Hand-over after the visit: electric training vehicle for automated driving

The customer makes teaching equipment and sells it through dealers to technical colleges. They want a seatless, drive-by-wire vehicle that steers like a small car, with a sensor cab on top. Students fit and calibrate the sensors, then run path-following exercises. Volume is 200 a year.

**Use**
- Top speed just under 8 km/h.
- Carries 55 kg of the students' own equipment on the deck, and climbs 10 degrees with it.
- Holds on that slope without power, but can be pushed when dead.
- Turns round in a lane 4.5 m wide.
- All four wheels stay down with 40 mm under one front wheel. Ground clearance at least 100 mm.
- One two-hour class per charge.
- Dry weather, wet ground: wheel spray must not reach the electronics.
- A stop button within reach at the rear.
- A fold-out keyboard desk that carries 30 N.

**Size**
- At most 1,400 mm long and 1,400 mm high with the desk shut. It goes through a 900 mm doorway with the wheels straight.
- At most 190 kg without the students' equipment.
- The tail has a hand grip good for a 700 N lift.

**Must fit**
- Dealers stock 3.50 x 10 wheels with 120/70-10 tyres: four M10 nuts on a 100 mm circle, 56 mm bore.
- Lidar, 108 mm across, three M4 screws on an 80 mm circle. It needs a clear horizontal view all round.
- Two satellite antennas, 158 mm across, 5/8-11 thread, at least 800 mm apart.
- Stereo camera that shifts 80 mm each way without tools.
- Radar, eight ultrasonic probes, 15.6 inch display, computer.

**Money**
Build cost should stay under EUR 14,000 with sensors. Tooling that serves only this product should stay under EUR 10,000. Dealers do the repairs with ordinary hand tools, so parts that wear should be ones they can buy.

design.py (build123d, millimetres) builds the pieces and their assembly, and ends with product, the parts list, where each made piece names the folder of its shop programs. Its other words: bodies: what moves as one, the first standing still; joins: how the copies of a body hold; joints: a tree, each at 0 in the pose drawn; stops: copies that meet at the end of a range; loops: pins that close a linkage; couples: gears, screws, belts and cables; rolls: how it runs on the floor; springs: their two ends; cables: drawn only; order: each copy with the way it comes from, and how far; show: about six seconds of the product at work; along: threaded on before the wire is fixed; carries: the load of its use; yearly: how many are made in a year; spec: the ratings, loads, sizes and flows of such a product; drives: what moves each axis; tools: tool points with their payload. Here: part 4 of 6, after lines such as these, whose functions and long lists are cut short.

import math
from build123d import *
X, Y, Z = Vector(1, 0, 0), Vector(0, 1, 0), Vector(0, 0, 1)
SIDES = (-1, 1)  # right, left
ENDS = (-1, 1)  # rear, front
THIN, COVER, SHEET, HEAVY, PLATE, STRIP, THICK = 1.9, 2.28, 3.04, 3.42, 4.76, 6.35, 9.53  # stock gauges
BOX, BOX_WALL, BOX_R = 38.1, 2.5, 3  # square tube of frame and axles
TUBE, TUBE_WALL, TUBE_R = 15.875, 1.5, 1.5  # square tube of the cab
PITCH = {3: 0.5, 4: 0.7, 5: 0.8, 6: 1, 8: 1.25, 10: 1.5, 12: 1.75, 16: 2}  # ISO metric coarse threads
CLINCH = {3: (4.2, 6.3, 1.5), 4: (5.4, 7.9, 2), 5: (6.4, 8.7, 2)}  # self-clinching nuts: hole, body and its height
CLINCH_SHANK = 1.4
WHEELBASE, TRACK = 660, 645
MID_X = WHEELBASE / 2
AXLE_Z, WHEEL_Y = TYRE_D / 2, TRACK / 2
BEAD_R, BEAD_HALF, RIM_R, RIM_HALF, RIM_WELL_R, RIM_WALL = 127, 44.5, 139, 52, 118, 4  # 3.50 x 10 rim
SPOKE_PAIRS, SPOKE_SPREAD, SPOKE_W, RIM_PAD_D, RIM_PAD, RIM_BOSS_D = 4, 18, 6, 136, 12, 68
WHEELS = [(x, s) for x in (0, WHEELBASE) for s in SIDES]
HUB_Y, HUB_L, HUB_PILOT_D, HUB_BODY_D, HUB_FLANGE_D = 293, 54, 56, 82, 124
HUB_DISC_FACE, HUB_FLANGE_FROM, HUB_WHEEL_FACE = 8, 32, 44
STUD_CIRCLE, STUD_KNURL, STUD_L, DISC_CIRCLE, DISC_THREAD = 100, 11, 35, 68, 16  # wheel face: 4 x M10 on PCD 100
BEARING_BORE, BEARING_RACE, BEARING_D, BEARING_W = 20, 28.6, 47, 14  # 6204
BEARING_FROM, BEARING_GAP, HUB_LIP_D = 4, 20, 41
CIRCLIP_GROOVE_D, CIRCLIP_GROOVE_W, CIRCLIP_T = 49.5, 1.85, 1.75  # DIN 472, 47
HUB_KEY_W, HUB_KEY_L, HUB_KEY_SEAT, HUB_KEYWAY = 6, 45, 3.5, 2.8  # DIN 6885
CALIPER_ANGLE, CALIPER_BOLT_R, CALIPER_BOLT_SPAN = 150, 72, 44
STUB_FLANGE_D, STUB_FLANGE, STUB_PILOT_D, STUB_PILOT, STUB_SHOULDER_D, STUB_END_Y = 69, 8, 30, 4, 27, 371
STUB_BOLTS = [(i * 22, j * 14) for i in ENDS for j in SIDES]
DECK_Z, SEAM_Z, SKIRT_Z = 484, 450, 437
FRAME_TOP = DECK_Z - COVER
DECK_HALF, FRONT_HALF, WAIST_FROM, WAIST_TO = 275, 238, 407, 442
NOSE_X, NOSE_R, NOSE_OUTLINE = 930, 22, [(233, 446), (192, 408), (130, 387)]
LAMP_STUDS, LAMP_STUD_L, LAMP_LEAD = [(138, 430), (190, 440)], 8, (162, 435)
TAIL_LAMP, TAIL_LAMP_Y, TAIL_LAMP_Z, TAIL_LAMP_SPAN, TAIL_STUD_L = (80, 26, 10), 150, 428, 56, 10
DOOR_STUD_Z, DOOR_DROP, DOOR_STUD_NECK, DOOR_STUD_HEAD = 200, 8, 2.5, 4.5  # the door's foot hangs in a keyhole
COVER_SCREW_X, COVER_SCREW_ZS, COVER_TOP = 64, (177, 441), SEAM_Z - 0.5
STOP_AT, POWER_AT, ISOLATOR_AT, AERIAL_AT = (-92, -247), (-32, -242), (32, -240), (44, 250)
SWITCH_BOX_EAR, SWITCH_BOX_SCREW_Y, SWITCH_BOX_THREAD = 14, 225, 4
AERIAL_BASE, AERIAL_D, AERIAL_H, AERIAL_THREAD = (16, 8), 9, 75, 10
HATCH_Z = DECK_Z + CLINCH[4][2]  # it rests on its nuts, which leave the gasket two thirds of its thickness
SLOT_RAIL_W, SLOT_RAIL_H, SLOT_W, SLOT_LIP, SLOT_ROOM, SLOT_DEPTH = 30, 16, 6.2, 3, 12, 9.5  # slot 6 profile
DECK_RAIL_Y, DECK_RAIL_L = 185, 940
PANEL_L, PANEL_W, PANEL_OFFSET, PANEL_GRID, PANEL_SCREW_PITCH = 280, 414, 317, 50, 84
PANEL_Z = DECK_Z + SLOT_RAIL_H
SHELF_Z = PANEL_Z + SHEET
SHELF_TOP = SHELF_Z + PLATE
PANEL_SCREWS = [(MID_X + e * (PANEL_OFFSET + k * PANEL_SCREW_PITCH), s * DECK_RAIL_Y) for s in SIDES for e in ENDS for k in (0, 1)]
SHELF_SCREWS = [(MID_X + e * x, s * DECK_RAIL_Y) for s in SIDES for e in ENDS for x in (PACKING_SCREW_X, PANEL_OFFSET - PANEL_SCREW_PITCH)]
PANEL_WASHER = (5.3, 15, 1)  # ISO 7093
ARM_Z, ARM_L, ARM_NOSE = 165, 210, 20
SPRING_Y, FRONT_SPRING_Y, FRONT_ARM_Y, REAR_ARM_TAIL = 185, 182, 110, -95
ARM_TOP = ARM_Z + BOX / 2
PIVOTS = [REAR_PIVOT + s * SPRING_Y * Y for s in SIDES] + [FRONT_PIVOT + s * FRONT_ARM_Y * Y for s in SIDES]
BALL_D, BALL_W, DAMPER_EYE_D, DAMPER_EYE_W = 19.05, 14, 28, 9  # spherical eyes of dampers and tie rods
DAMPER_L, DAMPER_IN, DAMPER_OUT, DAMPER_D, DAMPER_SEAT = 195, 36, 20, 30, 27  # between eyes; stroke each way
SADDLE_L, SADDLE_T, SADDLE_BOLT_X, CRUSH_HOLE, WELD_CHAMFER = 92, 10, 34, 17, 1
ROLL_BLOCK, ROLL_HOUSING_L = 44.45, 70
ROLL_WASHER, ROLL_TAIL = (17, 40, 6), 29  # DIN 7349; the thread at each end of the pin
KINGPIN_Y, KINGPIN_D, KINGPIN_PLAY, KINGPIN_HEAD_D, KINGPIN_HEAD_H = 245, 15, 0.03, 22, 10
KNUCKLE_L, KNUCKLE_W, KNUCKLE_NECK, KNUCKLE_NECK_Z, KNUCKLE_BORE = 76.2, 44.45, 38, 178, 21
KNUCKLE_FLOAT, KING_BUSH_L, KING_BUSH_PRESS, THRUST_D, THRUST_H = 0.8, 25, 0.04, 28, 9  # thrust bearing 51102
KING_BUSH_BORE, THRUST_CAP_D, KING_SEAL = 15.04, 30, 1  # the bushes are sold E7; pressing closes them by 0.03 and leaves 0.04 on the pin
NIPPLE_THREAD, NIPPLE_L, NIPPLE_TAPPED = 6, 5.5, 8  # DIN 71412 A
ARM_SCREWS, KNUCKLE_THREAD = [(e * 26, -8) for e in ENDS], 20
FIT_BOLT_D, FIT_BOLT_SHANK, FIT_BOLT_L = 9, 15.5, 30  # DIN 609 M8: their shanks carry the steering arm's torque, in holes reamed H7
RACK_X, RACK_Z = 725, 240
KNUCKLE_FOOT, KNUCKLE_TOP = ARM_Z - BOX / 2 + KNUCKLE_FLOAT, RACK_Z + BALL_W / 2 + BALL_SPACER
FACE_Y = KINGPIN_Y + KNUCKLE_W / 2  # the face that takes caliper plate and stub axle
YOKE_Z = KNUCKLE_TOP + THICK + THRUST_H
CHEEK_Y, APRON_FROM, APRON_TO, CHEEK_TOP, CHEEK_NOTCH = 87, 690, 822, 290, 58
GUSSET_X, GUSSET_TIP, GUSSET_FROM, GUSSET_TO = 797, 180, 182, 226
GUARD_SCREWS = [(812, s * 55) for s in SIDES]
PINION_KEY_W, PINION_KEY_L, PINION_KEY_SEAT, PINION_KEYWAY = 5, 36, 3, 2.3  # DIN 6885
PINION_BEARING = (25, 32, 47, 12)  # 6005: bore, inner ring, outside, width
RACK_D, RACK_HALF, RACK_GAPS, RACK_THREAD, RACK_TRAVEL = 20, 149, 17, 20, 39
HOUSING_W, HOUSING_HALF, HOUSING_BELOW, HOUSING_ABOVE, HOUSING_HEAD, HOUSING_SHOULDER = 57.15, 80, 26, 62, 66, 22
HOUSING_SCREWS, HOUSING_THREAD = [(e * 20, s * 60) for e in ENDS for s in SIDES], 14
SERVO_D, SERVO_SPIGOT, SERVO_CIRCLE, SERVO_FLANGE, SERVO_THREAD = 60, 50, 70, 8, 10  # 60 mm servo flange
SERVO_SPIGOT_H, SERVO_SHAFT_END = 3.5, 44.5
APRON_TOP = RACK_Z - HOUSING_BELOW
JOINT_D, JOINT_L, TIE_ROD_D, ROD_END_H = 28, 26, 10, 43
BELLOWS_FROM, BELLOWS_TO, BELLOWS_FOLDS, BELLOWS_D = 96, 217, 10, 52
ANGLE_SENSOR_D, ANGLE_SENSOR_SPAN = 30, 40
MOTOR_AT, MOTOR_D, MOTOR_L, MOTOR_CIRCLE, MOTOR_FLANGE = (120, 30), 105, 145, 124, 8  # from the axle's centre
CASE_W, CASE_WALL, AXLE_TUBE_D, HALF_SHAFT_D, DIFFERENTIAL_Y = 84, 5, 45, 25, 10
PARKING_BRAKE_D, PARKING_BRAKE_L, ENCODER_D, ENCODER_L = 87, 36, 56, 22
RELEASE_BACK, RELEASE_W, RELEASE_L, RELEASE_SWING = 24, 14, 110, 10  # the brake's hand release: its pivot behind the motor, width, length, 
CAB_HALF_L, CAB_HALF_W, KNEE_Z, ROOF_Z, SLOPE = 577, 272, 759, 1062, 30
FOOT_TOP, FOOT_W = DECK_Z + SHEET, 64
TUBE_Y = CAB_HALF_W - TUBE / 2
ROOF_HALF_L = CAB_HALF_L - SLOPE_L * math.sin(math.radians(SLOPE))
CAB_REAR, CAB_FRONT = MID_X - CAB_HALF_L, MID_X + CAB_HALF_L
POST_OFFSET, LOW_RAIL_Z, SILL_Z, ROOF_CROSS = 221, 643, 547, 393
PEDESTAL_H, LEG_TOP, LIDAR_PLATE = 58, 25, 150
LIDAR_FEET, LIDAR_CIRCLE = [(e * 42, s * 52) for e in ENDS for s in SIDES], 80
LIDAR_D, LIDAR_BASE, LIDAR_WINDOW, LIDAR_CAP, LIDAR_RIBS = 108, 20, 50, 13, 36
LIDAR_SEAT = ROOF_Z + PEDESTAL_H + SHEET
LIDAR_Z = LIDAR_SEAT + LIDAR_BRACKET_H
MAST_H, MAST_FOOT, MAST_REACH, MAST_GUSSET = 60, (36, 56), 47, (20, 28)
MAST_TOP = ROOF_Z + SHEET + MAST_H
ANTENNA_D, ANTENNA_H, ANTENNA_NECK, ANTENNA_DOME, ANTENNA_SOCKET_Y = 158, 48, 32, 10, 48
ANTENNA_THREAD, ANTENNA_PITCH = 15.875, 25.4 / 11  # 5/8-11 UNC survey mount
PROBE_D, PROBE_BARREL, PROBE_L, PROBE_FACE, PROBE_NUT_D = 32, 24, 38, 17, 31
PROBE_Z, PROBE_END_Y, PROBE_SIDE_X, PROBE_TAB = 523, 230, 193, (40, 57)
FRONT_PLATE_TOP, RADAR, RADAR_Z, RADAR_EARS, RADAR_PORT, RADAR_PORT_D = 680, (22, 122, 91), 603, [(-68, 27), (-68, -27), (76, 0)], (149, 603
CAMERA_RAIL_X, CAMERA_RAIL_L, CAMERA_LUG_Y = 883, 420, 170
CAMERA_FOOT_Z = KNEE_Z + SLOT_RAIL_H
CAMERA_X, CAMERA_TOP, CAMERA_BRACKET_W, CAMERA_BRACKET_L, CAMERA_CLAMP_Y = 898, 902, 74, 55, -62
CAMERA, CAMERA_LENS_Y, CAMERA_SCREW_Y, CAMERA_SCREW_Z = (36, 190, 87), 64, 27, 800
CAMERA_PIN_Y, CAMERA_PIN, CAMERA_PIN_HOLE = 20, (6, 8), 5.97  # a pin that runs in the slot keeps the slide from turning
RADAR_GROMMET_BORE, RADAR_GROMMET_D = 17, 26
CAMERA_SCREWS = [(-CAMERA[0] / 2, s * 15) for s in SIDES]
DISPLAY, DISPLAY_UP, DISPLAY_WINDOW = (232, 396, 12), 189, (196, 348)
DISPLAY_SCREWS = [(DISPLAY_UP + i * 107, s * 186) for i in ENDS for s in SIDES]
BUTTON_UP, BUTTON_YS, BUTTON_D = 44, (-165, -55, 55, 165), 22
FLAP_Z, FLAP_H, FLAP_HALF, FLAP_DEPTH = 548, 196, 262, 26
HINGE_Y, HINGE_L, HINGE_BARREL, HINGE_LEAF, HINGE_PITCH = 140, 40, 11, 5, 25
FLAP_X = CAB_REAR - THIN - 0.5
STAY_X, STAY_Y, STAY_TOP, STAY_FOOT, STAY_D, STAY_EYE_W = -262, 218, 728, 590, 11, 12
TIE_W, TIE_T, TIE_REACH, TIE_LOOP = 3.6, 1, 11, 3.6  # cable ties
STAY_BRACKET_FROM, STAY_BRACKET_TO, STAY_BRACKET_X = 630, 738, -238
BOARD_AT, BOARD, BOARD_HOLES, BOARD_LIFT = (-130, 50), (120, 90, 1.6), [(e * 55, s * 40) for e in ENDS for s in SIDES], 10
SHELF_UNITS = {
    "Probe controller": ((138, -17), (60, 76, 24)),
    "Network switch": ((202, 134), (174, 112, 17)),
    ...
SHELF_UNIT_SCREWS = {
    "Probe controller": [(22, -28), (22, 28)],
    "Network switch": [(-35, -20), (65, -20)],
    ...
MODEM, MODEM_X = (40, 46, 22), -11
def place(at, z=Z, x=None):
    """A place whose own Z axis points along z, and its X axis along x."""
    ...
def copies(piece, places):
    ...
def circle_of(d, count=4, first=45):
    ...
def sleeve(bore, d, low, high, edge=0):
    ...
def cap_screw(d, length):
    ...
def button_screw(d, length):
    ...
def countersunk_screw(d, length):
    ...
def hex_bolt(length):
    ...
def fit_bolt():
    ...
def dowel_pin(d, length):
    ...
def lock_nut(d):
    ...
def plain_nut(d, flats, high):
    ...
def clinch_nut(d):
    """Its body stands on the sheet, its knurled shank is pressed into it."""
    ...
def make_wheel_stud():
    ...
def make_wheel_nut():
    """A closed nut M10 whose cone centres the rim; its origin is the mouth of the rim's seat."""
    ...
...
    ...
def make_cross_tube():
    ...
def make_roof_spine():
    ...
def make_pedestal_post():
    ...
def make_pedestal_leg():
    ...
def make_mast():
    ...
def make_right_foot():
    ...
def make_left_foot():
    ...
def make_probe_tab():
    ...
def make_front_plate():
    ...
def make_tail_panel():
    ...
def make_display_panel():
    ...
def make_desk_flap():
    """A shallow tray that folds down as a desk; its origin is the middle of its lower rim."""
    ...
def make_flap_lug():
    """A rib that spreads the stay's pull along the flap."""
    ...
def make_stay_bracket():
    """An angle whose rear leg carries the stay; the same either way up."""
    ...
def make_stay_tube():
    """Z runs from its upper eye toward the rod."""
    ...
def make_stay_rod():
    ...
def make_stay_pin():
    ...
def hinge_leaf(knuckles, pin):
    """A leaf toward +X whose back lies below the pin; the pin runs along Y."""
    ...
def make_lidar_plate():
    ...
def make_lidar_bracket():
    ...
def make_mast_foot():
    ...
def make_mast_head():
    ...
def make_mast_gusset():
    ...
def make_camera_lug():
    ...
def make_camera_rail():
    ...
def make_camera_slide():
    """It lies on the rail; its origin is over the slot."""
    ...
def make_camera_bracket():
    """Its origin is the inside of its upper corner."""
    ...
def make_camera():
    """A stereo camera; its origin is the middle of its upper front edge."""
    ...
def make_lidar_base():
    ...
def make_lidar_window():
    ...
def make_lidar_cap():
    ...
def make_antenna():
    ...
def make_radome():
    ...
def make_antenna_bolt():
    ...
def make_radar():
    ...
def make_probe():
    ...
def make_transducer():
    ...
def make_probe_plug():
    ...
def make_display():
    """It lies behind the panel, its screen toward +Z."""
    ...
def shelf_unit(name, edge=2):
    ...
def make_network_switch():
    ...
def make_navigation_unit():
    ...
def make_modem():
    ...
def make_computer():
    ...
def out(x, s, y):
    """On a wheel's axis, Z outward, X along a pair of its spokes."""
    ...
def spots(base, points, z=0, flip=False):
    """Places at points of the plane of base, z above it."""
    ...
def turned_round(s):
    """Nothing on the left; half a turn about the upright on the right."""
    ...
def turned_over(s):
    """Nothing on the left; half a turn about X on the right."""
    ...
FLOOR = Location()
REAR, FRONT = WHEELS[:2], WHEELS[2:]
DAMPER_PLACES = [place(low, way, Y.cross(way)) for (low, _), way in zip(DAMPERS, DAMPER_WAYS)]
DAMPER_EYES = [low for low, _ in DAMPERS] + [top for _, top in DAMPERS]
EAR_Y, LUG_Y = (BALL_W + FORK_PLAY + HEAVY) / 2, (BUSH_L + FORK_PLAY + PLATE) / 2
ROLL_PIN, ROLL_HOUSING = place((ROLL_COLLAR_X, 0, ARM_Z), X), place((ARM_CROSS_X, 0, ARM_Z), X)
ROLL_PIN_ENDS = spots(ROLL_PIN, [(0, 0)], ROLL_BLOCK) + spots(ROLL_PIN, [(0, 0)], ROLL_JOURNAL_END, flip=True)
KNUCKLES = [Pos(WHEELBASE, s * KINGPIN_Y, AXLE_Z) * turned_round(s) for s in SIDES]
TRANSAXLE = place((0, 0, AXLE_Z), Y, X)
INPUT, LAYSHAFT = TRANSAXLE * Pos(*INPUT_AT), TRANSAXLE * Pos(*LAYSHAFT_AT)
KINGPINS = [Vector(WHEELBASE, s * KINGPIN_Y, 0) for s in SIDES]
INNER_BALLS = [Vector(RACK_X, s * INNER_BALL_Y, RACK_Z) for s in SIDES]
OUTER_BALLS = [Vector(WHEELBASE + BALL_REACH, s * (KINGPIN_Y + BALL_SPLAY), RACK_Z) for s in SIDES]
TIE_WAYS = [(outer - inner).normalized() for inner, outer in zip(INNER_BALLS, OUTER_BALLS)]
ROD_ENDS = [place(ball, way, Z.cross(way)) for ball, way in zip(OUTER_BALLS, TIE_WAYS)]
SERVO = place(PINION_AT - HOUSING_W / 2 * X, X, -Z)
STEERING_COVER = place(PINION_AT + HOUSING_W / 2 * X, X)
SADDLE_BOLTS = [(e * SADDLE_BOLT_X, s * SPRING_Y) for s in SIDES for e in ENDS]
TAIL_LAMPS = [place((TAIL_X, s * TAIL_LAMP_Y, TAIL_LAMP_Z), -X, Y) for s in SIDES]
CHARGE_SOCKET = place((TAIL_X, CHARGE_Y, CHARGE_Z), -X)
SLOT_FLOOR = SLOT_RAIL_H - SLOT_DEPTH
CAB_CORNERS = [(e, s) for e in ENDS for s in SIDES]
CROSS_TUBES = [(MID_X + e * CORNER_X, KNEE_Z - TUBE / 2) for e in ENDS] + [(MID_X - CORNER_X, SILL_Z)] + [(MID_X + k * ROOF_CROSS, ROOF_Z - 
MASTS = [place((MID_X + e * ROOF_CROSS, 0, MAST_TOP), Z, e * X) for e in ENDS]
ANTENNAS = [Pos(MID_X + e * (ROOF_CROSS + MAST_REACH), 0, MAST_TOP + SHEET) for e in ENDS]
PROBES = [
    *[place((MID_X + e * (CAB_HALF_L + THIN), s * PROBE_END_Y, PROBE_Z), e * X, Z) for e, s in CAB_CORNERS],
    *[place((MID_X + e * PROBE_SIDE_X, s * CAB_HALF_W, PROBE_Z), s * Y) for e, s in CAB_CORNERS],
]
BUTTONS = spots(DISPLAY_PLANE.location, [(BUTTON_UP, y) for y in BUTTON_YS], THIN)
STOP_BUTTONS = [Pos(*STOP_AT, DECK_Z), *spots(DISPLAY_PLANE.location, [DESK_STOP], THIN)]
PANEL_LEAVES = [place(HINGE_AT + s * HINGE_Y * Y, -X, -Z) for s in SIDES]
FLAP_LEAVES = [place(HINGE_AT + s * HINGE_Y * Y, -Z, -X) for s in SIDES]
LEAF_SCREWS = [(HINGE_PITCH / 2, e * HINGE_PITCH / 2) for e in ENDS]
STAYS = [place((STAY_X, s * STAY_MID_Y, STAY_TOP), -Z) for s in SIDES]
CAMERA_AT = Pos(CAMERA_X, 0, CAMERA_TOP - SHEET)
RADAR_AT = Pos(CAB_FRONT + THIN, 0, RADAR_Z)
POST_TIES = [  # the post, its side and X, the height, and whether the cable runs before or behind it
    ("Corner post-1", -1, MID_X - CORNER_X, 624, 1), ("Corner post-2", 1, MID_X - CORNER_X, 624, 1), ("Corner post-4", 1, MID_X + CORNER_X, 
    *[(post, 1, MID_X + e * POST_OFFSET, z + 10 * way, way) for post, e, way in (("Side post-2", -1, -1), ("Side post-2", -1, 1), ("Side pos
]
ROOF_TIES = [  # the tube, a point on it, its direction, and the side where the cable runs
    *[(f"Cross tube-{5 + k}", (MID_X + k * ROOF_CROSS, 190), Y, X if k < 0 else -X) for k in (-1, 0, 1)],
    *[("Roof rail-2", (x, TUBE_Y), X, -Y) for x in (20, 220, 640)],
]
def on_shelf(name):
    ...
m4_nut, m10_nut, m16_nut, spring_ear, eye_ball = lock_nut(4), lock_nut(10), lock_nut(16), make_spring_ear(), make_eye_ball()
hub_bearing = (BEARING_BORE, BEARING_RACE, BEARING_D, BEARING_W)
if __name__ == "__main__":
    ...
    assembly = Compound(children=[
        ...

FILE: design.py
        # ---- suspension
        *copies(make_trailing_arm(), [place(p + ARM_NOSE * X, -X, Z) for p in PIVOTS[:2]]),  # Trailing arm
        *copies(make_leading_arm(), [place(p - ARM_NOSE * X, X, Z) for p in PIVOTS[2:]]),  # Leading arm
        *copies(make_arm_cross(), [place((ARM_CROSS_X, s * ROLL_BLOCK / 2, ARM_Z), s * Y) for s in SIDES]),  # Arm cross
        ROLL_HOUSING * make_roll_housing(),  # Roll housing-1
        *copies(make_roll_stop(), [Pos(ARM_CROSS_X, s * (ARM_CROSS_END + STRIP / 2), ARM_Z) for s in SIDES]),  # Roll stop
        *copies(make_roll_bush(), [place((ARM_CROSS_X + e * ROLL_HOUSING_L / 2, 0, ARM_Z), e * X) for e in ENDS]),  # Roll bush
        *copies(make_arm_eye(), [place(p, Y) for p in PIVOTS]),  # Arm eye
        *copies(make_crush_sleeve(), spots(FLOOR, SADDLE_BOLTS, ARM_TOP - BOX)),  # Crush sleeve
        *copies(make_rear_ear(), [Pos(low + s * EAR_Y * Y) for low, _ in DAMPERS[:2] for s in SIDES]),  # Rear ear
        *copies(make_pivot_bush(), [place(p, Y) for p in PIVOTS]),  # Pivot bush
        *copies(make_pivot_sleeve(), [place(p, Y) for p in PIVOTS]),  # Pivot sleeve
        *copies(cap_screw(10, 75), [place(p + s * (LUG_Y + PLATE / 2) * Y, s * Y) for p, s in zip(PIVOTS, SIDES * 2)]),  # Pivot bolt
        *copies(m10_nut, [place(p - s * (LUG_Y + PLATE / 2) * Y, -s * Y) for p, s in zip(PIVOTS, SIDES * 2)]),  # Pivot nut
        *copies(make_damper_body(), DAMPER_PLACES),  # Damper body
        *copies(make_damper_rod(), DAMPER_PLACES),  # Damper rod
        *copies(make_damper_spring(), [spot * Pos(0, 0, DAMPER_SEAT) for spot in DAMPER_PLACES]),  # Coil spring
        *copies(eye_ball, [Pos(eye) for eye in DAMPER_EYES]),  # Damper ball
        *copies(hex_bolt(35), [place(eye + s * (EAR_Y + HEAVY / 2) * Y, s * Y) for eye, s in zip(DAMPER_EYES, SIDES * 4)]),  # Damper bolt
        *copies(m10_nut, [place(eye - s * (EAR_Y + HEAVY / 2) * Y, -s * Y) for eye, s in zip(DAMPER_EYES, SIDES * 4)]),  # Damper nut
        # ---- transaxle and drive motor
        TRANSAXLE * make_transaxle_case(),  # Transaxle case-1
        INPUT * make_input_shaft(),  # Input shaft-1
        LAYSHAFT * make_layshaft(),  # Layshaft-1
        TRANSAXLE * make_differential(),  # Differential-1
        out(0, -1, 0) * half_shaft(-1),  # Right half shaft-1
        out(0, 1, 0) * half_shaft(1),  # Left half shaft-1
        *copies(ball_bearing(20, 42, 11), [shaft * Pos(0, 0, z) for shaft in (INPUT, LAYSHAFT) for z in SHAFT_BEARING_ZS]),  # Gear bearing

        *copies(ball_bearing(35, 62, 14), [TRANSAXLE * Pos(0, 0, z) for z in CARRIER_BEARING_ZS]),  # Carrier bearing
        *copies(ball_bearing(HALF_SHAFT_D, 52, 15), [out(0, s, AXLE_BEARING_Z) for s in SIDES]),  # Axle bearing
        *copies(ball_bearing(HALF_SHAFT_D, 37, 7), [out(0, s, FACE_Y - 10) for s in SIDES]),  # Axle seal
        *copies(cap_screw(10, 65), spots(FLOOR, SADDLE_BOLTS, ARM_TOP + SADDLE_T)),  # Saddle bolt
        *copies(m10_nut, spots(FLOOR, SADDLE_BOLTS, ARM_TOP - BOX, flip=True)),  # Saddle nut
        INPUT * make_motor_stator(),  # Motor stator-1
        INPUT * make_motor_rotor(),  # Motor rotor-1
        INPUT * Pos(0, 0, -MOTOR_L) * make_parking_brake(),  # Parking brake-1
        INPUT * Pos(0, 0, -MOTOR_L - RELEASE_BACK) * make_release_lever(),  # Release lever-1
        INPUT * Pos(0, 0, -MOTOR_L - PARKING_BRAKE_L) * make_motor_encoder(),  # Motor encoder-1
        INPUT * place((3.5, 0, MOTOR_KEY_Z), X, Z) * parallel_key(4, 16),  # Motor key-1
        *copies(cap_screw(6, 16), spots(INPUT, MOTOR_BOLTS, -MOTOR_FLANGE, flip=True)),  # Motor screw
        # ---- welded front axle
        *copies(make_axle_beam(), [place((WHEELBASE, s * ROLL_BLOCK / 2, ARM_Z), s * Y) for s in SIDES]),  # Axle beam
        place((WHEELBASE, 0, ARM_Z), X) * make_axle_boss(),  # Axle boss-1
        ROLL_PIN * make_roll_pin(),  # Roll pin-1
        *copies(sleeve(*ROLL_WASHER[:2], 0, ROLL_WASHER[2]), ROLL_PIN_ENDS),  # Roll washer
        *copies(m16_nut, [spot * Pos(0, 0, ROLL_WASHER[2]) for spot in ROLL_PIN_ENDS]),  # Roll nut
        *copies(make_axle_post(), [Pos(WHEELBASE, s * SPRING_Y, ARM_TOP) for s in SIDES]),  # Axle post
        *copies(make_lower_yoke(), [Pos(pin + (ARM_Z - BOX / 2 - THICK) * Z) * turned_round(s) for pin, s in zip(KINGPINS, SIDES)]),  # Lower yoke
        *copies(make_upper_yoke(), [Pos(pin + (YOKE_Z + THICK / 2) * Z) * turned_over(s) for pin, s in zip(KINGPINS, SIDES)]),  # Upper yoke
        *copies(spring_ear, [place(low + s * EAR_Y * Y, Y, -Z) for low, _ in DAMPERS[2:] for s in SIDES]),  # Yoke ear
        *copies(make_cheek(), [Pos(0, s * (CHEEK_Y + PLATE / 2), 0) for s in SIDES]),  # Cheek
        Pos(RACK_X, 0, APRON_TOP) * make_apron(),  # Apron-1
        *copies(make_axle_gusset(), [Pos(GUSSET_X, s * (CHEEK_Y + PLATE), GUSSET_FROM) * turned_round(s) for s in SIDES]),  # Axle gusset
        FLOOR * make_nose_guard(),  # Nose guard-1
        *copies(button_screw(6, 16), spots(FLOOR, GUARD_SCREWS, APRON_TOP - PLATE - SHEET, flip=True)),  # Guard screw
        *copies(lock_nut(6), spots(FLOOR, GUARD_SCREWS, APRON_TOP)),  # Guard nut
        # ---- knuckles
        *copies(make_knuckle(), KNUCKLES),  # Knuckle
        *copies(make_grease_nipple(), [spot * place((KNUCKLE_L / 2, 0, 0), X) for spot in KNUCKLES]),  # Grease nipple
        *copies(sleeve(KINGPIN_D, THRUST_D, -KING_SEAL, 0), [Pos(pin + KNUCKLE_FOOT * Z) for pin in KINGPINS]),  # Kingpin seal
        *copies(sleeve(KING_BUSH_BORE, KNUCKLE_BORE + KING_BUSH_PRESS, 0, KING_BUSH_L, 0.4), [Pos(pin + z * Z) for pin in KINGPINS for z in (KNUCKLE_FOOT, KNUCKLE_TOP - KING_BUSH_L)]),  # Kingpin bush
        *copies(make_steering_arm(), [Pos(pin + (KNUCKLE_TOP + THICK / 2) * Z) * turned_over(s) for pin, s in zip(KINGPINS, SIDES)]),  # Steering arm
        *copies(fit_bolt(), [Pos(pin + Vector(x, s * y, KNUCKLE_TOP + THICK)) for pin, s in zip(KINGPINS, SIDES) for x, y in ARM_SCREWS]),  # Arm screw
        *copies(make_thrust_race(), [Pos(pin + (YOKE_Z - THRUST_H) * Z) for pin in KINGPINS]),  # Thrust race
        *copies(make_thrust_washer(), [Pos(pin + (YOKE_Z - THRUST_H) * Z) for pin in KINGPINS]),  # Thrust washer
        *copies(make_kingpin(), [Pos(pin + (ARM_Z - BOX / 2) * Z) for pin in KINGPINS]),  # Kingpin
        *copies(m10_nut, [place(pin + (ARM_Z - BOX / 2 - THICK) * Z, -Z) for pin in KINGPINS]),  # Kingpin nut
        *copies(make_stub_axle(), [place((x, s * STUB_Y, AXLE_Z), s * Y) for x, s in FRONT]),  # Stub axle
        *copies(cap_screw(8, 30), [spot for x, s in FRONT for spot in spots(place((x, s * STUB_Y, AXLE_Z), s * Y), STUB_BOLTS, STUB_FLANGE)]),  # Stub screw
        # ---- steering gear
        Pos(RACK_X, 0, RACK_Z) * make_steering_housing(),  # Steering housing-1
        *copies(cap_screw(6, 16), spots(Pos(RACK_X, 0, APRON_TOP - PLATE), HOUSING_SCREWS, flip=True)),  # Housing screw
        *copies(make_rack_guide(), [place((RACK_X, s * HOUSING_HALF, RACK_Z), s * Y, Z) for s in SIDES]),  # Rack guide
        place((RACK_X, 0, RACK_Z), Y, Z) * make_rack(),  # Rack-1
        SERVO * Pos(0, 0, HOUSING_W / 2) * make_pinion(),  # Pinion-1
        *copies(bearing_inner_ring(*PINION_BEARING), [SERVO * Pos(0, 0, z) for z in PINION_BEARING_ZS]),  # Pinion inner ring
        *copies(bearing_outer_ring(*PINION_BEARING), [SERVO * Pos(0, 0, z) for z in PINION_BEARING_ZS]),  # Pinion outer ring
        STEERING_COVER * Pos(0, 0, -HEAVY) * make_pinion_shim(),  # Pinion shim-1
        SERVO * PINION_KEY_AT * parallel_key(PINION_KEY_W, PINION_KEY_L),  # Pinion key-1
        SERVO * Pos(0, 0, SERVO_SHAFT_END) * make_magnet_screw(),  # Magnet screw-1
        SERVO * make_reducer_case(),  # Reducer case-1
        SERVO * make_reducer_output(),  # Reducer output-1
        SERVO * make_servo_stator(),  # Servo stator-1
        SERVO * make_servo_rotor(),  # Servo rotor-1
        *copies(cap_screw(5, 16), spots(SERVO, SERVO_BOLTS, -SERVO_FLANGE, flip=True)),  # Servo screw
        STEERING_COVER * make_steering_cover(),  # Steering cover-1
        *copies(cap_screw(5, 12), spots(STEERING_COVER, SERVO_BOLTS, PLATE)),  # Steering cover screw
        STEERING_COVER * Pos(0, 0, PLATE) * make_angle_sensor(),  # Angle sensor-1
        *copies(cap_screw(3, 8), spots(STEERING_COVER, circle_of(ANGLE_SENSOR_SPAN, 2, 0), PLATE + 4)),  # Sensor screw
        *copies(make_joint_housing(), [place((RACK_X, s * RACK_HALF, RACK_Z), s * Y) for s in SIDES]),  # Joint housing
        *copies(make_tie_rod(), [place(ball, way, Z) for ball, way in zip(INNER_BALLS, TIE_WAYS)]),  # Tie rod
        *copies(make_bellows(), [place(ball, s * Y, X) for ball, s in zip(INNER_BALLS, SIDES)]),  # Bellows
        *copies(make_bellows_clip(), [place((RACK_X, s * (BELLOWS_FROM + 3), RACK_Z), s * Y, -X) for s in SIDES]),  # Bellows clip
        *copies(plain_nut(10, 16, 5), [spot * Pos(0, 0, -ROD_END_H - 5) for spot in ROD_ENDS]),  # Jam nut
        *copies(make_rod_end(), ROD_ENDS),  # Rod end
        *copies(eye_ball, ROD_ENDS),  # Rod end ball
        *copies(make_ball_spacer(), [Pos(ball + BALL_W / 2 * Z) for ball in OUTER_BALLS]),  # Ball spacer
        *copies(button_screw(10, 40), [place(ball - BALL_W / 2 * Z, -Z) for ball in OUTER_BALLS]),  # Ball bolt
        *copies(m10_nut, [Pos(ball.X, ball.Y, KNUCKLE_TOP + THICK) for ball in OUTER_BALLS]),  # Ball nut
        # ---- hubs, brakes and wheels
        *copies(make_caliper_plate(), [Pos(x, s * (FACE_Y + PLATE / 2), AXLE_Z) for x, s in WHEELS]),  # Caliper plate
        *copies(cap_screw(8, 16), [spot for x, s in REAR for spot in spots(place((x, s * STUB_Y, AXLE_Z), s * Y), STUB_BOLTS)]),  # Plate screw
        *copies(make_caliper(), [place((x, s * STUB_Y, AXLE_Z), s * Y, X.rotate(Axis.Y, -CALIPER_ANGLE)) for x, s in WHEELS]),  # Caliper
        *copies(cap_screw(8, 20), [place((x + u, s * FACE_Y, AXLE_Z + v), -s * Y) for x, s in WHEELS for u, v in CALIPER_EARS]),  # Caliper screw
        *copies(make_rear_hub(), [out(x, s, HUB_Y) for x, s in REAR]),  # Rear hub
        *copies(parallel_key(HUB_KEY_W, HUB_KEY_L), [out(x, s, HUB_Y + HUB_L / 2) * place((BEARING_BORE / 2 - HUB_KEY_SEAT, 0, 0), X, Z) for x, s in REAR]),  # Hub key
        *copies(make_front_hub(), [out(x, s, HUB_Y) for x, s in FRONT]),  # Front hub
        *copies(bearing_inner_ring(*hub_bearing), [out(x, s, HUB_Y + z) for x, s in FRONT for z in (BEARING_FROM, BEARING_TO - BEARING_W)]),  # Bearing inner ring
        *copies(bearing_outer_ring(*hub_bearing), [out(x, s, HUB_Y + z) for x, s in FRONT for z in (BEARING_FROM, BEARING_TO - BEARING_W)]),  # Bearing outer ring
        *copies(make_inner_spacer(), [out(x, s, HUB_Y + BEARING_FROM + BEARING_W) for x, s in FRONT]),  # Inner spacer
        *copies(make_outer_spacer(), [out(x, s, HUB_Y + BEARING_FROM + BEARING_W) for x, s in FRONT]),  # Outer spacer
        *copies(make_circlip(), [out(x, s, HUB_Y + BEARING_FROM - CIRCLIP_T) for x, s in FRONT]),  # Circlip
        *copies(sleeve(17, 30, 0, 3), [out(x, s, HUB_Y + (BEARING_TO if x else HUB_L)) for x, s in WHEELS]),  # Hub washer
        *copies(m16_nut, [out(x, s, HUB_Y + (BEARING_TO if x else HUB_L) + 3) for x, s in WHEELS]),  # Hub nut
        *copies(make_wheel_stud(), [spot for x, s in WHEELS for spot in spots(out(x, s, HUB_Y + HUB_FLANGE_FROM), circle_of(STUD_CIRCLE), flip=True)]),  # Wheel stud
        *copies(make_brake_disc(), [out(x, s, DISC_Y) for x, s in WHEELS]),  # Brake disc
        *copies(button_screw(6, 16), [spot for x, s in WHEELS for spot in spots(out(x, s, DISC_Y), circle_of(DISC_CIRCLE, first=0), flip=True)]),  # Disc screw
        *copies(make_rim(), [out(x, s, WHEEL_Y) for x, s in WHEELS]),  # Rim
        *copies(make_tyre(), [out(x, s, WHEEL_Y) for x, s in WHEELS]),  # Tyre
        *copies(make_hub_cap(), [out(x, s, WHEEL_Y + RIM_HALF) for x, s in WHEELS]),  # Hub cap
        *copies(make_wheel_nut(), [spot for x, s in WHEELS for spot in spots(out(x, s, WHEEL_FACE_Y + RIM_PAD), circle_of(STUD_CIRCLE))]),  # Wheel nut
        # ---- deck and covers
        FLOOR * make_rear_deck(),  # Rear deck-1
        FLOOR * make_front_deck(),  # Front deck-1
        *copies(button_screw(5, 12), spots(FLOOR, DECK_SCREWS, DECK_Z)),  # Deck screw
        *copies(clinch_nut(4), spots(FLOOR, HATCH_SCREWS, DECK_Z)),  # Hatch nut
        Pos(HATCH_X, 0, HATCH_Z) * make_hatch(),  # Hatch-1
        Pos(HATCH_X, 0, HATCH_Z) * make_hatch_gasket(),  # Hatch gasket-1
        *copies(button_screw(4, 8), spots(FLOOR, HATCH_SCREWS, HATCH_Z + COVER)),  # Hatch screw
        Pos(MID_X, -DECK_HALF, 0) * make_right_cover(),  # Right cover-1
        Pos(MID_X, DECK_HALF, 0) * make_left_cover(),  # Left cover-1
        *copies(make_door(), [Pos(MID_X, s * (DECK_HALF + COVER / 2), 0) for s in SIDES]),  # Door
        *copies(make_door_stud(), [place((MID_X, s * DECK_HALF, DOOR_STUD_Z), -s * Y) for s in SIDES]),  # Door stud
        *copies(button_screw(5, 10), [place((MID_X + e * COVER_SCREW_X, s * (DECK_HALF + k * COVER), z), s * Y) for s in SIDES for k, z in enumerate(COVER_SCREW_ZS) for e in ENDS]),  # Cover screw
        Pos(NOSE_X, 0, 0) * lamp_body(-1),  # Right lamp-1
        Pos(NOSE_X, 0, 0) * lamp_lens(-1),  # Right lens-1
        Pos(NOSE_X, 0, 0) * lamp_eye(-1),  # Right eye-1
        Pos(NOSE_X, 0, 0) * lamp_body(1),  # Left lamp-1
        Pos(NOSE_X, 0, 0) * lamp_lens(1),  # Left lens-1
        Pos(NOSE_X, 0, 0) * lamp_eye(1),  # Left eye-1
        *copies(lock_nut(3), [place((NOSE_X - COVER, s * y, z), -X) for s in SIDES for y, z in LAMP_STUDS]),  # Front stud nut
        *copies(make_tail_lamp(), TAIL_LAMPS),  # Tail lamp
        *copies(lock_nut(4), [spot for lamp in TAIL_LAMPS for spot in spots(lamp, circle_of(TAIL_LAMP_SPAN, 2, 0), -COVER, flip=True)]),  # Rear stud nut
        CHARGE_SOCKET * panel_fitting((26, 8), (20, 10), (19, 14)),  # Charge socket-1
        CHARGE_SOCKET * Pos(0, 0, -COVER - 4) * plain_nut(20, 24, 4),  # Charge socket nut-1
        *copies(make_stop_body(), STOP_BUTTONS),  # Stop switch
        *copies(make_stop_head(), STOP_BUTTONS),  # Stop head
        *copies(plain_nut(16, 19, 4), [spot * Pos(0, 0, -sheet - 4) for spot, sheet in zip(STOP_BUTTONS, (COVER, THIN))]),  # Stop switch nut
        Pos(*POWER_AT, DECK_Z) * panel_fitting((22, 6), (19, 10), (18, 22)),  # Power button-1
        Pos(*POWER_AT, FRAME_TOP - 4) * plain_nut(19, 22, 4),  # Power button nut-1
        Pos(*ISOLATOR_AT, DECK_Z) * make_isolator(),  # Isolator-1
        Pos(*ISOLATOR_AT, FRAME_TOP - 4) * plain_nut(22, 26, 4),  # Isolator nut-1
        Pos(*ISOLATOR_AT, DECK_Z) * make_isolator_block(),  # Isolator block-1
        Pos(SWITCH_BOX_AT) * make_switch_box(),  # Switch box-1
        *copies(button_screw(SWITCH_BOX_THREAD, 8), spots(Pos(SWITCH_BOX_AT), SWITCH_BOX_SCREWS, flip=True)),  # Switch box screw
        Pos(*AERIAL_AT, DECK_Z) * make_aerial(),  # Aerial-1
        Pos(*AERIAL_AT, FRAME_TOP - 4) * plain_nut(AERIAL_THREAD, 14, 4),  # Aerial nut-1
        *copies(make_deck_rail(), [place((MID_X, s * DECK_RAIL_Y, DECK_Z), X, Z) for s in SIDES]),  # Deck rail
        *copies(cap_screw(5, 20), spots(FLOOR, DECK_RAIL_SCREWS, DECK_Z + SLOT_FLOOR)),  # Rail screw
        *copies(make_slot_nut(), spots(FLOOR, PANEL_SCREWS + SHELF_SCREWS, PANEL_Z - SLOT_LIP)),  # Slot nut
        *copies(make_deck_panel(), [Pos(MID_X + e * PANEL_OFFSET, 0, PANEL_Z) for e in ENDS]),  # Deck panel
        *copies(sleeve(*PANEL_WASHER[:2], 0, PANEL_WASHER[2]), spots(FLOOR, PANEL_SCREWS, SHELF_Z)),  # Panel washer
        *copies(button_screw(5, 12), spots(FLOOR, PANEL_SCREWS, SHELF_Z + PANEL_WASHER[2])),  # Panel screw
        *copies(make_packing_strip(), [Pos(MID_X, s * DECK_RAIL_Y, PANEL_Z) for s in SIDES]),  # Packing strip
        Pos(MID_X, 0, SHELF_Z) * make_equipment_plate(),  # Equipment plate-1
        *copies(button_screw(5, 16), spots(FLOOR, SHELF_SCREWS, SHELF_TOP)),  # Equipment plate screw
        on_shelf("Probe controller") * shelf_unit("Probe controller"),  # Probe controller-1
        on_shelf("Network switch") * make_network_switch(),  # Network switch-1
        on_shelf("Navigation unit") * make_navigation_unit(),  # Navigation unit-1
        on_shelf("Navigation unit") * Pos(MODEM_X, 0, SHELF_UNITS["Navigation unit"][1][2]) * make_modem(),  # Modem-1
        on_shelf("Computer") * make_computer(),  # Computer-1
        on_shelf("Fuse block") * shelf_unit("Fuse block"),  # Fuse block-1
        *copies(button_screw(4, 12), spots(FLOOR, SHELF_UNIT_HOLES, SHELF_Z, flip=True)),  # Equipment screw
        # ---- welded cab
        Pos(MID_X, FOOT_W / 2 - CAB_HALF_W, DECK_Z) * make_right_foot(),  # Right foot-1
        Pos(MID_X, CAB_HALF_W - FOOT_W / 2, DECK_Z) * make_left_foot(),  # Left foot-1
        *copies(button_screw(6, 16), spots(FLOOR, CAB_SCREWS, FOOT_TOP)),  # Cab screw
        *copies(make_corner_post(), [place((MID_X + e * CORNER_X, s * TUBE_Y, FOOT_TOP), Z, e * X) for e, s in CAB_CORNERS]),  # Corner post
        *copies(make_sloped_post(), [place((MID_X + e * CORNER_X, s * TUBE_Y, KNEE_Z - KNEE_CUT), Z, e * X) * Rot(0, -SLOPE, 0) for e, s in CAB_CORNERS]),  # Sloped post
        *copies(make_roof_rail(), [place((MID_X - ROOF_HALF_L + ROOF_CUT, s * TUBE_Y, ROOF_Z - TUBE / 2), X, Z) for s in SIDES]),  # Roof rail
        *copies(make_side_post(), [Pos(MID_X + e * POST_OFFSET, s * TUBE_Y, FOOT_TOP) for e, s in CAB_CORNERS]),  # Side post
        *copies(make_low_rail(), [place((CAB_REAR + TUBE, s * TUBE_Y, LOW_RAIL_Z), X) for s in SIDES]),  # Low rail
        *copies(make_cross_tube(), [place((x, TUBE / 2 - TUBE_Y, z), Y) for x, z in CROSS_TUBES]),  # Cross tube
        *copies(make_roof_spine(), [place((MID_X + e * TUBE / 2, 0, ROOF_Z - TUBE / 2), e * X) for e in ENDS]),  # Roof spine
        Pos(MID_X, 0, ROOF_Z) * make_pedestal_post(),  # Pedestal post-1
        *copies(make_pedestal_leg(), [place(Vector(MID_X, 0, ROOF_Z) + (LEG_TOP + PEDESTAL_H) * way, Z - way, Z + way) for way in (X, Y, -X, -Y)]),  # Pedestal leg
        Pos(MID_X, 0, ROOF_Z + PEDESTAL_H) * make_lidar_plate(),  # Lidar plate-1
        *copies(make_mast_foot(), [top * Pos(0, 0, ROOF_Z - MAST_TOP) for top in MASTS]),  # Mast foot
        *copies(make_mast(), [top * Pos(0, 0, -MAST_H) for top in MASTS]),  # Mast
        *copies(make_mast_head(), MASTS),  # Mast head
        *copies(make_mast_gusset(), [top * Pos(TUBE / 2, 0, 0) for top in MASTS]),  # Mast gusset
        *copies(make_probe_tab(), [Pos(MID_X + e * PROBE_SIDE_X, s * (CAB_HALF_W - THIN / 2), FOOT_TOP) for e, s in CAB_CORNERS]),  # Probe tab
        Pos(CAB_FRONT, 0, 0) * make_front_plate(),  # Front plate-1
        Pos(CAB_REAR, 0, 0) * make_tail_panel(),  # Tail panel-1
        DISPLAY_PLANE.location * make_display_panel(),  # Display panel-1
        *copies(make_stay_bracket(), [Pos(STAY_BRACKET_X, s * STAY_Y, (STAY_BRACKET_FROM + STAY_BRACKET_TO) / 2) * turned_over(s) for s in SIDES]),  # Stay bracket
        *copies(make_camera_lug(), [Pos(CAMERA_RAIL_X, s * CAMERA_LUG_Y, KNEE_Z) for s in SIDES]),  # Camera lug
        # ---- sensors
        Pos(MID_X, 0, LIDAR_SEAT) * make_lidar_bracket(),  # Lidar bracket-1
        *copies(button_screw(4, 12), spots(Pos(MID_X, 0, LIDAR_SEAT - SHEET), LIDAR_FEET, flip=True)),  # Lidar bracket screw
        *copies(m4_nut, spots(Pos(MID_X, 0, LIDAR_SEAT + SHEET), LIDAR_FEET)),  # Lidar bracket nut
        Pos(MID_X, 0, LIDAR_Z) * make_lidar_base(),  # Lidar base-1
        Pos(MID_X, 0, LIDAR_Z + LIDAR_BASE) * make_lidar_window(),  # Lidar window-1
        Pos(MID_X, 0, LIDAR_Z + LIDAR_BASE + LIDAR_WINDOW) * make_lidar_cap(),  # Lidar cap-1
        *copies(button_screw(4, 10), spots(Pos(MID_X, 0, LIDAR_Z - SHEET), circle_of(LIDAR_CIRCLE, 3, 0), flip=True)),  # Lidar screw
        *copies(make_antenna(), ANTENNAS),  # Antenna
        *copies(make_radome(), [spot * Pos(0, 0, ANTENNA_H + 3) for spot in ANTENNAS]),  # Radome
        *copies(make_antenna_bolt(), [spot * place((0, 0, -SHEET), -Z) for spot in ANTENNAS]),  # Antenna bolt
        place((CAMERA_RAIL_X, 0, KNEE_Z), Y, Z) * make_camera_rail(),  # Camera rail-1
        *copies(cap_screw(5, 12), [Pos(CAMERA_RAIL_X, s * CAMERA_LUG_Y, KNEE_Z + SLOT_FLOOR) for s in SIDES]),  # Camera rail screw
        place((CAMERA_RAIL_X, CAMERA_CLAMP_Y, CAMERA_FOOT_Z - SLOT_LIP), Z, Y) * make_slot_nut(),  # Camera slot nut-1
        Pos(CAMERA_RAIL_X, 0, CAMERA_FOOT_Z) * make_camera_slide(),  # Camera slide-1
        Pos(CAMERA_RAIL_X, CAMERA_CLAMP_Y, CAMERA_FOOT_Z + SHEET) * make_wing_screw(),  # Wing screw-1
        place((CAMERA_RAIL_X, CAMERA_PIN_Y, CAMERA_FOOT_Z + SHEET), -Z) * dowel_pin(*CAMERA_PIN),  # Slide pin-1
        CAMERA_AT * make_camera_bracket(),  # Camera bracket-1
        *copies(button_screw(4, 12), [place((CAMERA_X + SHEET, s * CAMERA_SCREW_Y, CAMERA_SCREW_Z), X) for s in SIDES]),  # Camera bracket screw
        *copies(m4_nut, [place((CAMERA_X - SHEET, s * CAMERA_SCREW_Y, CAMERA_SCREW_Z), -X) for s in SIDES]),  # Camera bracket nut
        CAMERA_AT * make_camera(),  # Camera-1
        *copies(button_screw(4, 10), spots(CAMERA_AT, CAMERA_SCREWS, SHEET)),  # Camera screw
        RADAR_AT * make_radar(),  # Radar-1
        *copies(button_screw(5, 12), [RADAR_AT * place((-THIN, y, z), -X) for y, z in RADAR_EARS]),  # Radar screw
        place((CAB_FRONT, *RADAR_PORT), X) * grommet(RADAR_PORT_D, RADAR_GROMMET_BORE, RADAR_GROMMET_D, THIN),  # Radar grommet-1
        *copies(make_probe(), PROBES),  # Probe
        *copies(make_transducer(), PROBES),  # Transducer
        *copies(sleeve(PROBE_BARREL, PROBE_NUT_D, -THIN - 6, -THIN, 0.5), PROBES),  # Probe nut

        *copies(make_probe_plug(), PROBES[:2]),  # Probe plug
        *copies(cable_tie(-TIE_REACH), [place((x, s * TUBE_Y, z), s * way * Z, way * X) for _, s, x, z, way in POST_TIES]),  # Post tie
        *copies(cable_tie(0), [place((*at, ROOF_Z - TUBE / 2), along, side) for _, at, along, side in ROOF_TIES]),  # Roof tie
        # ---- display and desk flap
        DISPLAY_PLANE.location * Pos(DISPLAY_UP, 0, 0) * make_display(),  # Display-1
        *copies(button_screw(4, 8), spots(DISPLAY_PLANE.location, DISPLAY_SCREWS, THIN)),  # Display screw
        *copies(panel_fitting((26, 3), (BUTTON_D, 10), (20, 24)), BUTTONS),  # Panel button
        *copies(sleeve(BUTTON_D, 29, -THIN - 6, -THIN, 0.5), BUTTONS),  # Panel button nut
        Pos(FLAP_X, 0, FLAP_Z) * make_desk_flap(),  # Desk flap-1
        *copies(make_flap_lug(), [Pos(STAY_X, s * (STAY_Y - SHEET + PLATE / 2), STAY_FOOT) for s in SIDES]),  # Flap lug
        *copies(hinge_leaf([(-HINGE_L / 2, -8), (8, HINGE_L / 2)], True), PANEL_LEAVES),  # Panel leaf
        *copies(hinge_leaf([(-7.9, 7.9)], False), FLAP_LEAVES),  # Flap leaf
        *copies(countersunk_screw(4, 12), [spot for leaf in PANEL_LEAVES + FLAP_LEAVES for spot in spots(leaf, LEAF_SCREWS, HINGE_LEAF - HINGE_BARREL / 2)]),  # Hinge screw
        *copies(plain_nut(4, 7, 3.2), [spot for leaf in PANEL_LEAVES + FLAP_LEAVES for spot in spots(leaf, LEAF_SCREWS, -THIN - HINGE_BARREL / 2, flip=True)]),  # Hinge nut
        *copies(make_stay_tube(), STAYS),  # Stay tube
        *copies(make_stay_rod(), STAYS),  # Stay rod
        *copies(make_stay_pin(), [place((STAY_X, s * (STAY_Y - SHEET), z), -s * Y) for z in (STAY_TOP, STAY_FOOT) for s in SIDES]),  # Stay pin
        *copies(m4_nut, [place((STAY_X, s * (STAY_Y - SHEET + t), z), s * Y) for z, t in ((STAY_TOP, SHEET), (STAY_FOOT, PLATE)) for s in SIDES]),  # Stay nut
    ])


# ================================================================ the product
def xyz(point):
    return [round(v, 3) for v in Vector(point)]


def named(piece, *numbers):
    return [f"{piece}-{n}" for n in numbers]


def lot(piece, count, k=0):
    """The k-th lot of so many copies."""
    return named(piece, *range(k * count + 1, (k + 1) * count + 1))


def one(k, *pieces):
    """The k-th copy of each of the pieces."""
    return [f"{piece}-{k + 1}" for piece in pieces]


def made(material, finish, *pieces):
    return {piece: {"folder": piece.lower().replace(" ", "_"), "material": material, "finish": finish} for piece in pieces}


def standard(name, *pieces, finish="zinc steel"):
    return {piece: {"bought": name, "finish": finish} for piece in pieces}


def bought(name, parts):
    """A bought unit; each of its parts has a material, a finish, grams, and maybe threads."""
    return {piece: {"bought": name, "material": material, "finish": finish, "grams": grams, **({"threads": sum(threads, [])} if threads else {})} for piece, (material, finish, grams, *threads) in parts.items()}


def threads(d, starts, run, male=False, pitch=None):
    return [{"male": male, "d": d, "pitch": pitch or PITCH[d], "from": xyz(start), "to": xyz(Vector(start) + run)} for start in starts]


def fitting(name, piece, finish, grams, d, length, nut_from, nut_to, parts=None):
    """A part for a round hole in a panel, with the ring nut that it is sold with."""
    return {
        **bought(name, {piece: ("ABS", finish, grams, threads(d, [(0, 0, 0)], -length * Z, True, 1)), **(parts or {})}),
        **bought(f"panel nut M{d} x 1", {f"{piece} nut": ("PA6", "black plastic", 3, threads(d, [(0, 0, nut_from)], (nut_to - nut_from) * Z, pitch=1))}),
    }


def equipment(name, piece, finish, grams, parts=None):
    return bought(name, {piece: (ALLOY, finish, grams, threads(4, SHELF_UNIT_SCREWS[piece], 8 * Z)), **(parts or {})})


STEEL, SHEET_ALLOY, ALLOY = "mild steel S235", "aluminium 5052-H32", "aluminium 6061-T6"
BLACK, WHITE, GREY = "#1b1b1d paint", "#f0f0f0 paint", "#dcdcdc paint"
SILVER, RED, DARK = "#c4c6c8 paint", "#c0181e paint", "#1a1a1a plastic"

PIECES = {
    **made(STEEL, BLACK, "Frame rail", "Frame cross", "Outrigger", "Nut plate", "Tray", "Tray rear", "Tray front", "Well half", "Well frame", "Nose box", "Pivot lug", "Spring ear"),
    **made(STEEL, BLACK, "Hanger ear", "Conduit", "Grip lug", "Grip bar", "Battery guide", "Battery stop", "Arm cross", "Roll housing", "Roll stop", "Axle boss"),
    **made(STEEL, BLACK, "Trailing arm", "Leading arm", "Arm eye", "Crush sleeve", "Rear ear", "Axle beam", "Axle post", "Lower yoke", "Upper yoke", "Cheek", "Apron", "Axle gusset", "Nose guard"),
    "Yoke ear": made(STEEL, BLACK, "Spring ear")["Spring ear"],
    **made("aluminium 7075-T6", "black anodised aluminium", "Knuckle"),
    **made(ALLOY, "black anodised aluminium", "Steering housing"),
    **made("structural steel S355", "blackened steel", "Steering arm"),
    **made(STEEL, "blackened steel", "Caliper plate", "Steering cover", "Inner spacer", "Outer spacer", "Pinion shim"),
    **made("steel C45", "blackened steel", "Kingpin", "Stub axle", "Front hub", "Rear hub"),
    **made("alloy steel 42CrMo4", "blackened steel", "Pinion", "Roll pin"),
    **made("steel C45", "ground steel", "Rack"),
    **made("phosphor bronze", "bronze", "Rack guide"),
    **made("stainless steel 420", "stainless steel", "Brake disc"),
    **made(SHEET_ALLOY, GREY, "Rear deck", "Front deck", "Right cover", "Left cover", "Door", "Equipment plate", "Desk flap", "Flap lug"),
    **made(SHEET_ALLOY, BLACK, "Deck panel", "Hatch", "Switch box"),
    **made(SHEET_ALLOY, "aluminium", "Packing strip"),
    **made(SHEET_ALLOY, SILVER, "Lidar bracket", "Camera slide", "Camera bracket"),
    **made("aluminium 6063-T6", "aluminium", "Deck rail", "Camera rail"),
    **made(STEEL, WHITE, *CAB_TUBES, "Right foot", "Left foot", "Lidar plate", "Mast foot", "Mast head", "Mast gusset", "Probe tab", "Front plate", "Tail panel", "Display panel", "Stay bracket", "Camera lug"),
    **made("FR4", "#17602f plastic", "Control board"),
    # ---- screws, nuts and machine elements; those on axles, brakes and steering that have no lock nut go in with thread locker
    **standard("ISO4762 M3x8", "Sensor screw"),
    **standard("ISO4762 M4x8", "Unit screw"),
    **standard("ISO4762 M5x12", "Steering cover screw", "Camera rail screw"),
    **standard("ISO4762 M5x16", "Servo screw"),
    **standard("ISO4762 M5x20", "Rail screw"),
    **standard("ISO4762 M6x16", "Motor screw", "Housing screw"),
    **standard("ISO4762 M8x16", "Plate screw"),
    **standard("ISO4762 M8x20", "Caliper screw"),
    **standard("ISO4762 M8x30", "Stub screw"),
    **standard("ISO4017 M10x35", "Damper bolt", finish="blackened steel"),
    **standard("ISO4762 M10x65", "Saddle bolt", finish="blackened steel"),
    **standard("ISO4762 M10x75", "Pivot bolt", finish="blackened steel"),
    **standard("ISO7380 M3x6", "Board screw"),
    **standard("ISO7380 M4x8", "Hatch screw", "Display screw", "Switch box screw"),
    **standard("ISO7380 M4x10", "Lidar screw", "Camera screw", "Bay screw"),
    **standard("ISO7380 M4x12", "Lidar bracket screw", "Camera bracket screw", "Equipment screw"),
    **standard("ISO7380 M5x10", "Cover screw"),
    **standard("ISO7380 M5x12", "Deck screw", "Panel screw", "Radar screw"),
    **standard("ISO7380 M5x16", "Equipment plate screw"),
    **standard("ISO7380 M6x16", "Disc screw", "Cab screw"),
    **standard("ISO7380 M6x16", "Guard screw", finish="blackened steel"),
    **standard("ISO7380 M10x40", "Ball bolt"),
    **standard("ISO10642 M4x12", "Hinge screw"),
    **standard("ISO2338 6x8", "Slide pin", finish="stainless steel"),
    **standard("ISO4032 M4", "Hinge nut"),
    **standard("ISO10511 M3", "Front stud nut"),
    **standard("ISO10511 M4", "Lidar bracket nut", "Camera bracket nut", "Stay nut", "Rear stud nut"),
    **standard("ISO7040 M6", "Guard nut"),
    **standard("ISO7040 M10", "Pivot nut", "Damper nut", "Saddle nut", "Ball nut", "Kingpin nut"),
    **standard("ISO7040 M16", "Hub nut", "Roll nut"),
    **standard("ISO4035 M10", "Jam nut"),
    **standard("ISO7089 M16", "Hub washer"),
    **standard("BEARING 6204", "Bearing inner ring", "Bearing outer ring", finish="ground steel"),
    **standard("BEARING 6005", "Pinion inner ring", "Pinion outer ring", finish="ground steel"),
    **bought("hexagon fit bolt DIN 609 M8 x 30, 8.8, shank 9 k6", {"Arm screw": ("bolt steel 23MnB4", "blackened steel", 19, threads(8, [(0, 0, -FIT_BOLT_L)], (FIT_BOLT_L - FIT_BOLT_SHANK) * Z, True))}),
    **bought("large washer ISO7093 M5, 15 x 1, zinc steel", {"Panel washer": (STEEL, "zinc steel", 1.2)}),
    **bought("heavy washer DIN 7349 M16, 40 x 6", {"Roll washer": (STEEL, "zinc steel", 48)}),
    **bought("flanged composite bush 30 x 34 x 16, flange 42", {"Roll bush": ("mild steel strip with sintered bronze and PTFE lining", "zinc steel", 31)}),
    **bought("straight cone lubricator M6 x 1, DIN 71412 A", {"Grease nipple": (STEEL, "zinc steel", 3.1, threads(NIPPLE_THREAD, [(0, 0, 0)], -NIPPLE_L * Z, True))}),
    **bought("flat sealing washer 15 x 28 x 1, NBR", {"Kingpin seal": ("rubber NBR", "black rubber", 0.6)}),
    "Circlip": {"bought": "circlip for a bore of 47, DIN 472", "material": "spring steel", "finish": "blackened steel", "grams": 6.5, "flexible": True},
    **bought("parallel key DIN6885 A 6 x 6 x 45, steel C45", {"Hub key": ("steel C45", "steel", 12.3)}),
    **bought("parallel key DIN6885 A 5 x 5 x 36, steel C45", {"Pinion key": ("steel C45", "steel", 6.9)}),
    **bought("parallel key DIN6885 A 4 x 4 x 16, steel C45", {"Motor key": ("steel C45", "steel", 1.9)}),
    **bought("sintered bronze bush 15 x 21 x 25, bore E7", {"Kingpin bush": ("sintered bronze", "bronze", 28)}),
    **bought("capped axial ball bearing 15 x 30 x 9, greased", {"Thrust race": ("bearing steel 100Cr6", "ground steel", 15), "Thrust washer": ("bearing steel 100Cr6", "ground steel", 15)}),
    **bought("T-slot nut for profile, slot 6, M5, steel", {piece: (STEEL, "zinc steel", 5, threads(5, [(0, 0, 0.9)], -5.9 * Z)) for piece in ("Slot nut", "Camera slot nut")}),
    **bought("wing screw DIN 316 M5 x 10", {piece: (STEEL, "blackened steel", 8, threads(5, [(0, 0, 0)], -10 * Z, True)) for piece in ("Wing screw", "Battery screw")}),
    **bought("hexagon standoff M3 x 10, male and female", {"Standoff": ("brass C360", "brass", 2, threads(3, [(0, 0, 0)], -6 * Z, True), threads(3, [(0, 0, BOARD_LIFT)], -7 * Z))}),
    **bought("hexagon bolt 5/8-11 UNC x 3/4", {"Antenna bolt": ("stainless steel 304", "stainless steel", 50, threads(ANTENNA_THREAD, [(0, 0, 0)], -19 * Z, True, ANTENNA_PITCH))}),
    **{piece: bought(f"knurled self-clinching nut M{d}", {piece: (STEEL, "zinc steel", grams, threads(d, [(0, 0, -CLINCH_SHANK)], (CLINCH_SHANK + CLINCH[d][2]) * Z))})[piece]
       for piece, d, grams in (("Unit nut", 4, 0.7), ("Hatch nut", 4, 0.7), ("Standoff nut", 3, 0.4), ("Battery nut", 5, 0.9))},
    **bought("self-clinching keyhole standoff, neck 2.5, head 4.5", {"Door stud": ("stainless steel 303", "stainless steel", 0.7)}),
    **bought("push-in cable bush for a tube of 25.4 x 1.5, bore 19", {"Conduit bush": ("PA6", DARK, 2)}),
    **bought("push-in arrowhead clip for a hose of 5, hole 6.5, sheet to 2", {"Hose clip": ("PA6", DARK, 1.7)}),
    **bought("self-adhesive aluminium rating plate 50 x 34", {"Rating plate": (SHEET_ALLOY, "aluminium", 2.3)}),
    **bought("membrane grommet for several cables, with strain relief, hole 40", {"Grommet": ("rubber EPDM", "black rubber", 7)}),
    **bought("open rubber grommet, hole 22, bore 17", {"Radar grommet": ("rubber EPDM", "#dcdcdc rubber", 2)}),
    **bought("self-adhesive EPDM foam seal 10 x 3", {"Hatch gasket": ("foam", "black rubber", 9)}),
    **{piece: {"bought": "cable tie 3.6 x 140", "material": "PA6", "finish": "#f0f0f0 plastic", "grams": 0.5, "flexible": True} for piece in ("Post tie", "Roof tie")},
    # ---- running gear
    **bought("wheel 3.50 x 10, cast aluminium, with cone seats and tubeless tyre 120/70-10", {"Rim": ("aluminium A356", "chrome", 2100), "Tyre": ("rubber", "#1c1c1c rubber", 2900)}),
    **bought("knurled press-in wheel stud M10 x 35", {"Wheel stud": ("bolt steel 23MnB4", "zinc steel", 31, threads(10, [(0, 0, -STUD_L)], (STUD_L - 13) * Z, True))}),
    **bought("closed wheel nut M10, 60 degree cone, 17 across flats", {"Wheel nut": ("bolt steel 23MnB4", "chrome", 25, threads(10, [(0, 0, -4)], 18 * Z))}),
    **bought("rod end spacer 10.2 x 13 x 3", {"Ball spacer": (STEEL, "zinc steel", 1.2)}),
    **bought("push-in hub cap 56 with spring ring", {"Hub cap": ("ABS", "chrome", 14)}),
    **bought("hydraulic two-piston brake caliper for 180 discs", {"Caliper": ("aluminium A356", RED, 480, threads(8, CALIPER_BOLTS, 18 * Z))}),
    **bought("bonded rubber pivot bush 10 x 20 x 50", {"Pivot bush": ("rubber NR", "black rubber", 12), "Pivot sleeve": (STEEL, "zinc steel", 32)}),
    **bought("coil-over damper with spherical eyes, 195 between them, stroke 56, spring 12 N/mm, free length 162", {
        "Damper body": (STEEL, BLACK, 420), "Damper rod": (STEEL, BLACK, 260), "Coil spring": ("spring steel", RED, 335), "Damper ball": ("bearing steel", "chrome", 17)}),
    **bought("transaxle: two-stage gearbox 30:1 with bevel differential, 140 N m", {
        "Transaxle case": ("aluminium A380", BLACK, 5200, threads(6, [(INPUT_AT[0] + x, INPUT_AT[1] + y) for x, y in MOTOR_BOLTS], 12 * Z),
                           *[threads(8, [(x, y, s * FACE_Y) for x, y in STUB_BOLTS], -14 * s * Z) for s in SIDES]),
        "Input shaft": ("case-hardening steel 16MnCr5", "steel", 175),
        "Layshaft": ("case-hardening steel 16MnCr5", "steel", 850),
        "Differential": ("ductile iron", "steel", 3000),
        **{shaft: ("alloy steel 42CrMo4", "steel", 1450, threads(16, [(0, 0, HUB_Y + HUB_L - 1)], (STUB_END_Y + 3 - HUB_Y - HUB_L) * Z, True)) for shaft in ("Right half shaft", "Left half shaft")},
        "Gear bearing": ("bearing steel 100Cr6", "ground steel", 65),
        "Carrier bearing": ("bearing steel 100Cr6", "ground steel", 155),
        "Axle bearing": ("bearing steel 100Cr6", "ground steel", 128),
        "Axle seal": ("FKM lip on a steel case", "black rubber", 8)}),
    **bought("brushless motor 48 V 1000 W, 3000 rpm, 3.2 N m, with encoder and spring brake 4 N m, 24 V 20 W, with latching hand release and its switch", {
        "Motor stator": (ALLOY, BLACK, 4000), "Motor rotor": ("steel C45", "steel", 1600), "Parking brake": (STEEL, BLACK, 900), "Release lever": (STEEL, BLACK, 90), "Motor encoder": ("ABS", DARK, 120)}),
    **bought("servo motor 48 V 400 W, 1.27 N m, with encoder and planetary reducer 50:1", {
        "Reducer case": (STEEL, BLACK, 750),
        "Reducer output": ("alloy steel 42CrMo4", "steel", 520, threads(5, [(0, 0, SERVO_SHAFT_END)], -12 * Z)),
        "Servo stator": (ALLOY, BLACK, 950),
        "Servo rotor": ("steel C45", "steel", 400)}),
    **bought("magnet carrier screw M5 x 10 for an angle sensor", {"Magnet screw": ("stainless steel 304", "stainless steel", 11, threads(5, [(0, 0, 0)], -10 * Z, True))}),
    **bought("absolute magnetic angle sensor 5 V, 14 bit", {"Angle sensor": ("PBT-GF30", DARK, 30)}),
    **bought("axial ball joint M12 with tie rod M10", {
        "Joint housing": ("steel C45", "blackened steel", 85, threads(12, [(0, 0, 0)], -15 * Z, True)),
        "Tie rod": ("steel C45", "blackened steel", 78, threads(10, [(0, 0, TIE_ROD.length - ROD_END_H + 15)], -26 * Z, True))}),
    **bought("female rod end M10, right-hand, bore 10, 14 kN", {
        "Rod end": ("zinc steel", "zinc steel", 55, threads(10, [(0, 0, -ROD_END_H)], 20 * Z)), "Rod end ball": ("bearing steel", "chrome", 17)}),
    **bought("steering rack bellows 34 x 10 x 125, stroke 40 each way", {"Bellows": ("rubber CR", "black rubber", 45)}),
    "Bellows clip": {"bought": "open ear clip 37 x 7", "material": "stainless steel 304", "finish": "stainless steel", "grams": 5, "flexible": True},
    # ---- electrics
    **bought("lithium battery 48 V 20 Ah with protection board and thermistor, in a slide-in metal case", {"Battery": (SHEET_ALLOY, BLACK, 11000)}),
    **bought("brushless motor drive 48 V, 30 A, 50 A peak, CAN, enable and inhibit inputs", {"Traction drive": (ALLOY, "aluminium", 900)}),
    **bought("servo drive 48 V, 12 A, 30 A peak, CAN, enable input", {"Steering drive": (ALLOY, "aluminium", 450)}),
    **bought("electro-hydraulic brake actuator 24 V 120 W, CAN with 120 ohm terminator, three outlets", {"Brake actuator": (ALLOY, "aluminium", 1700)}),
    **bought("clear brake fluid reservoir 40 ml with bracket", {"Fluid reservoir": ("PP", "#ecebe0 plastic", 80, threads(4, BAY_UNIT_SCREWS, 8 * Z))}),
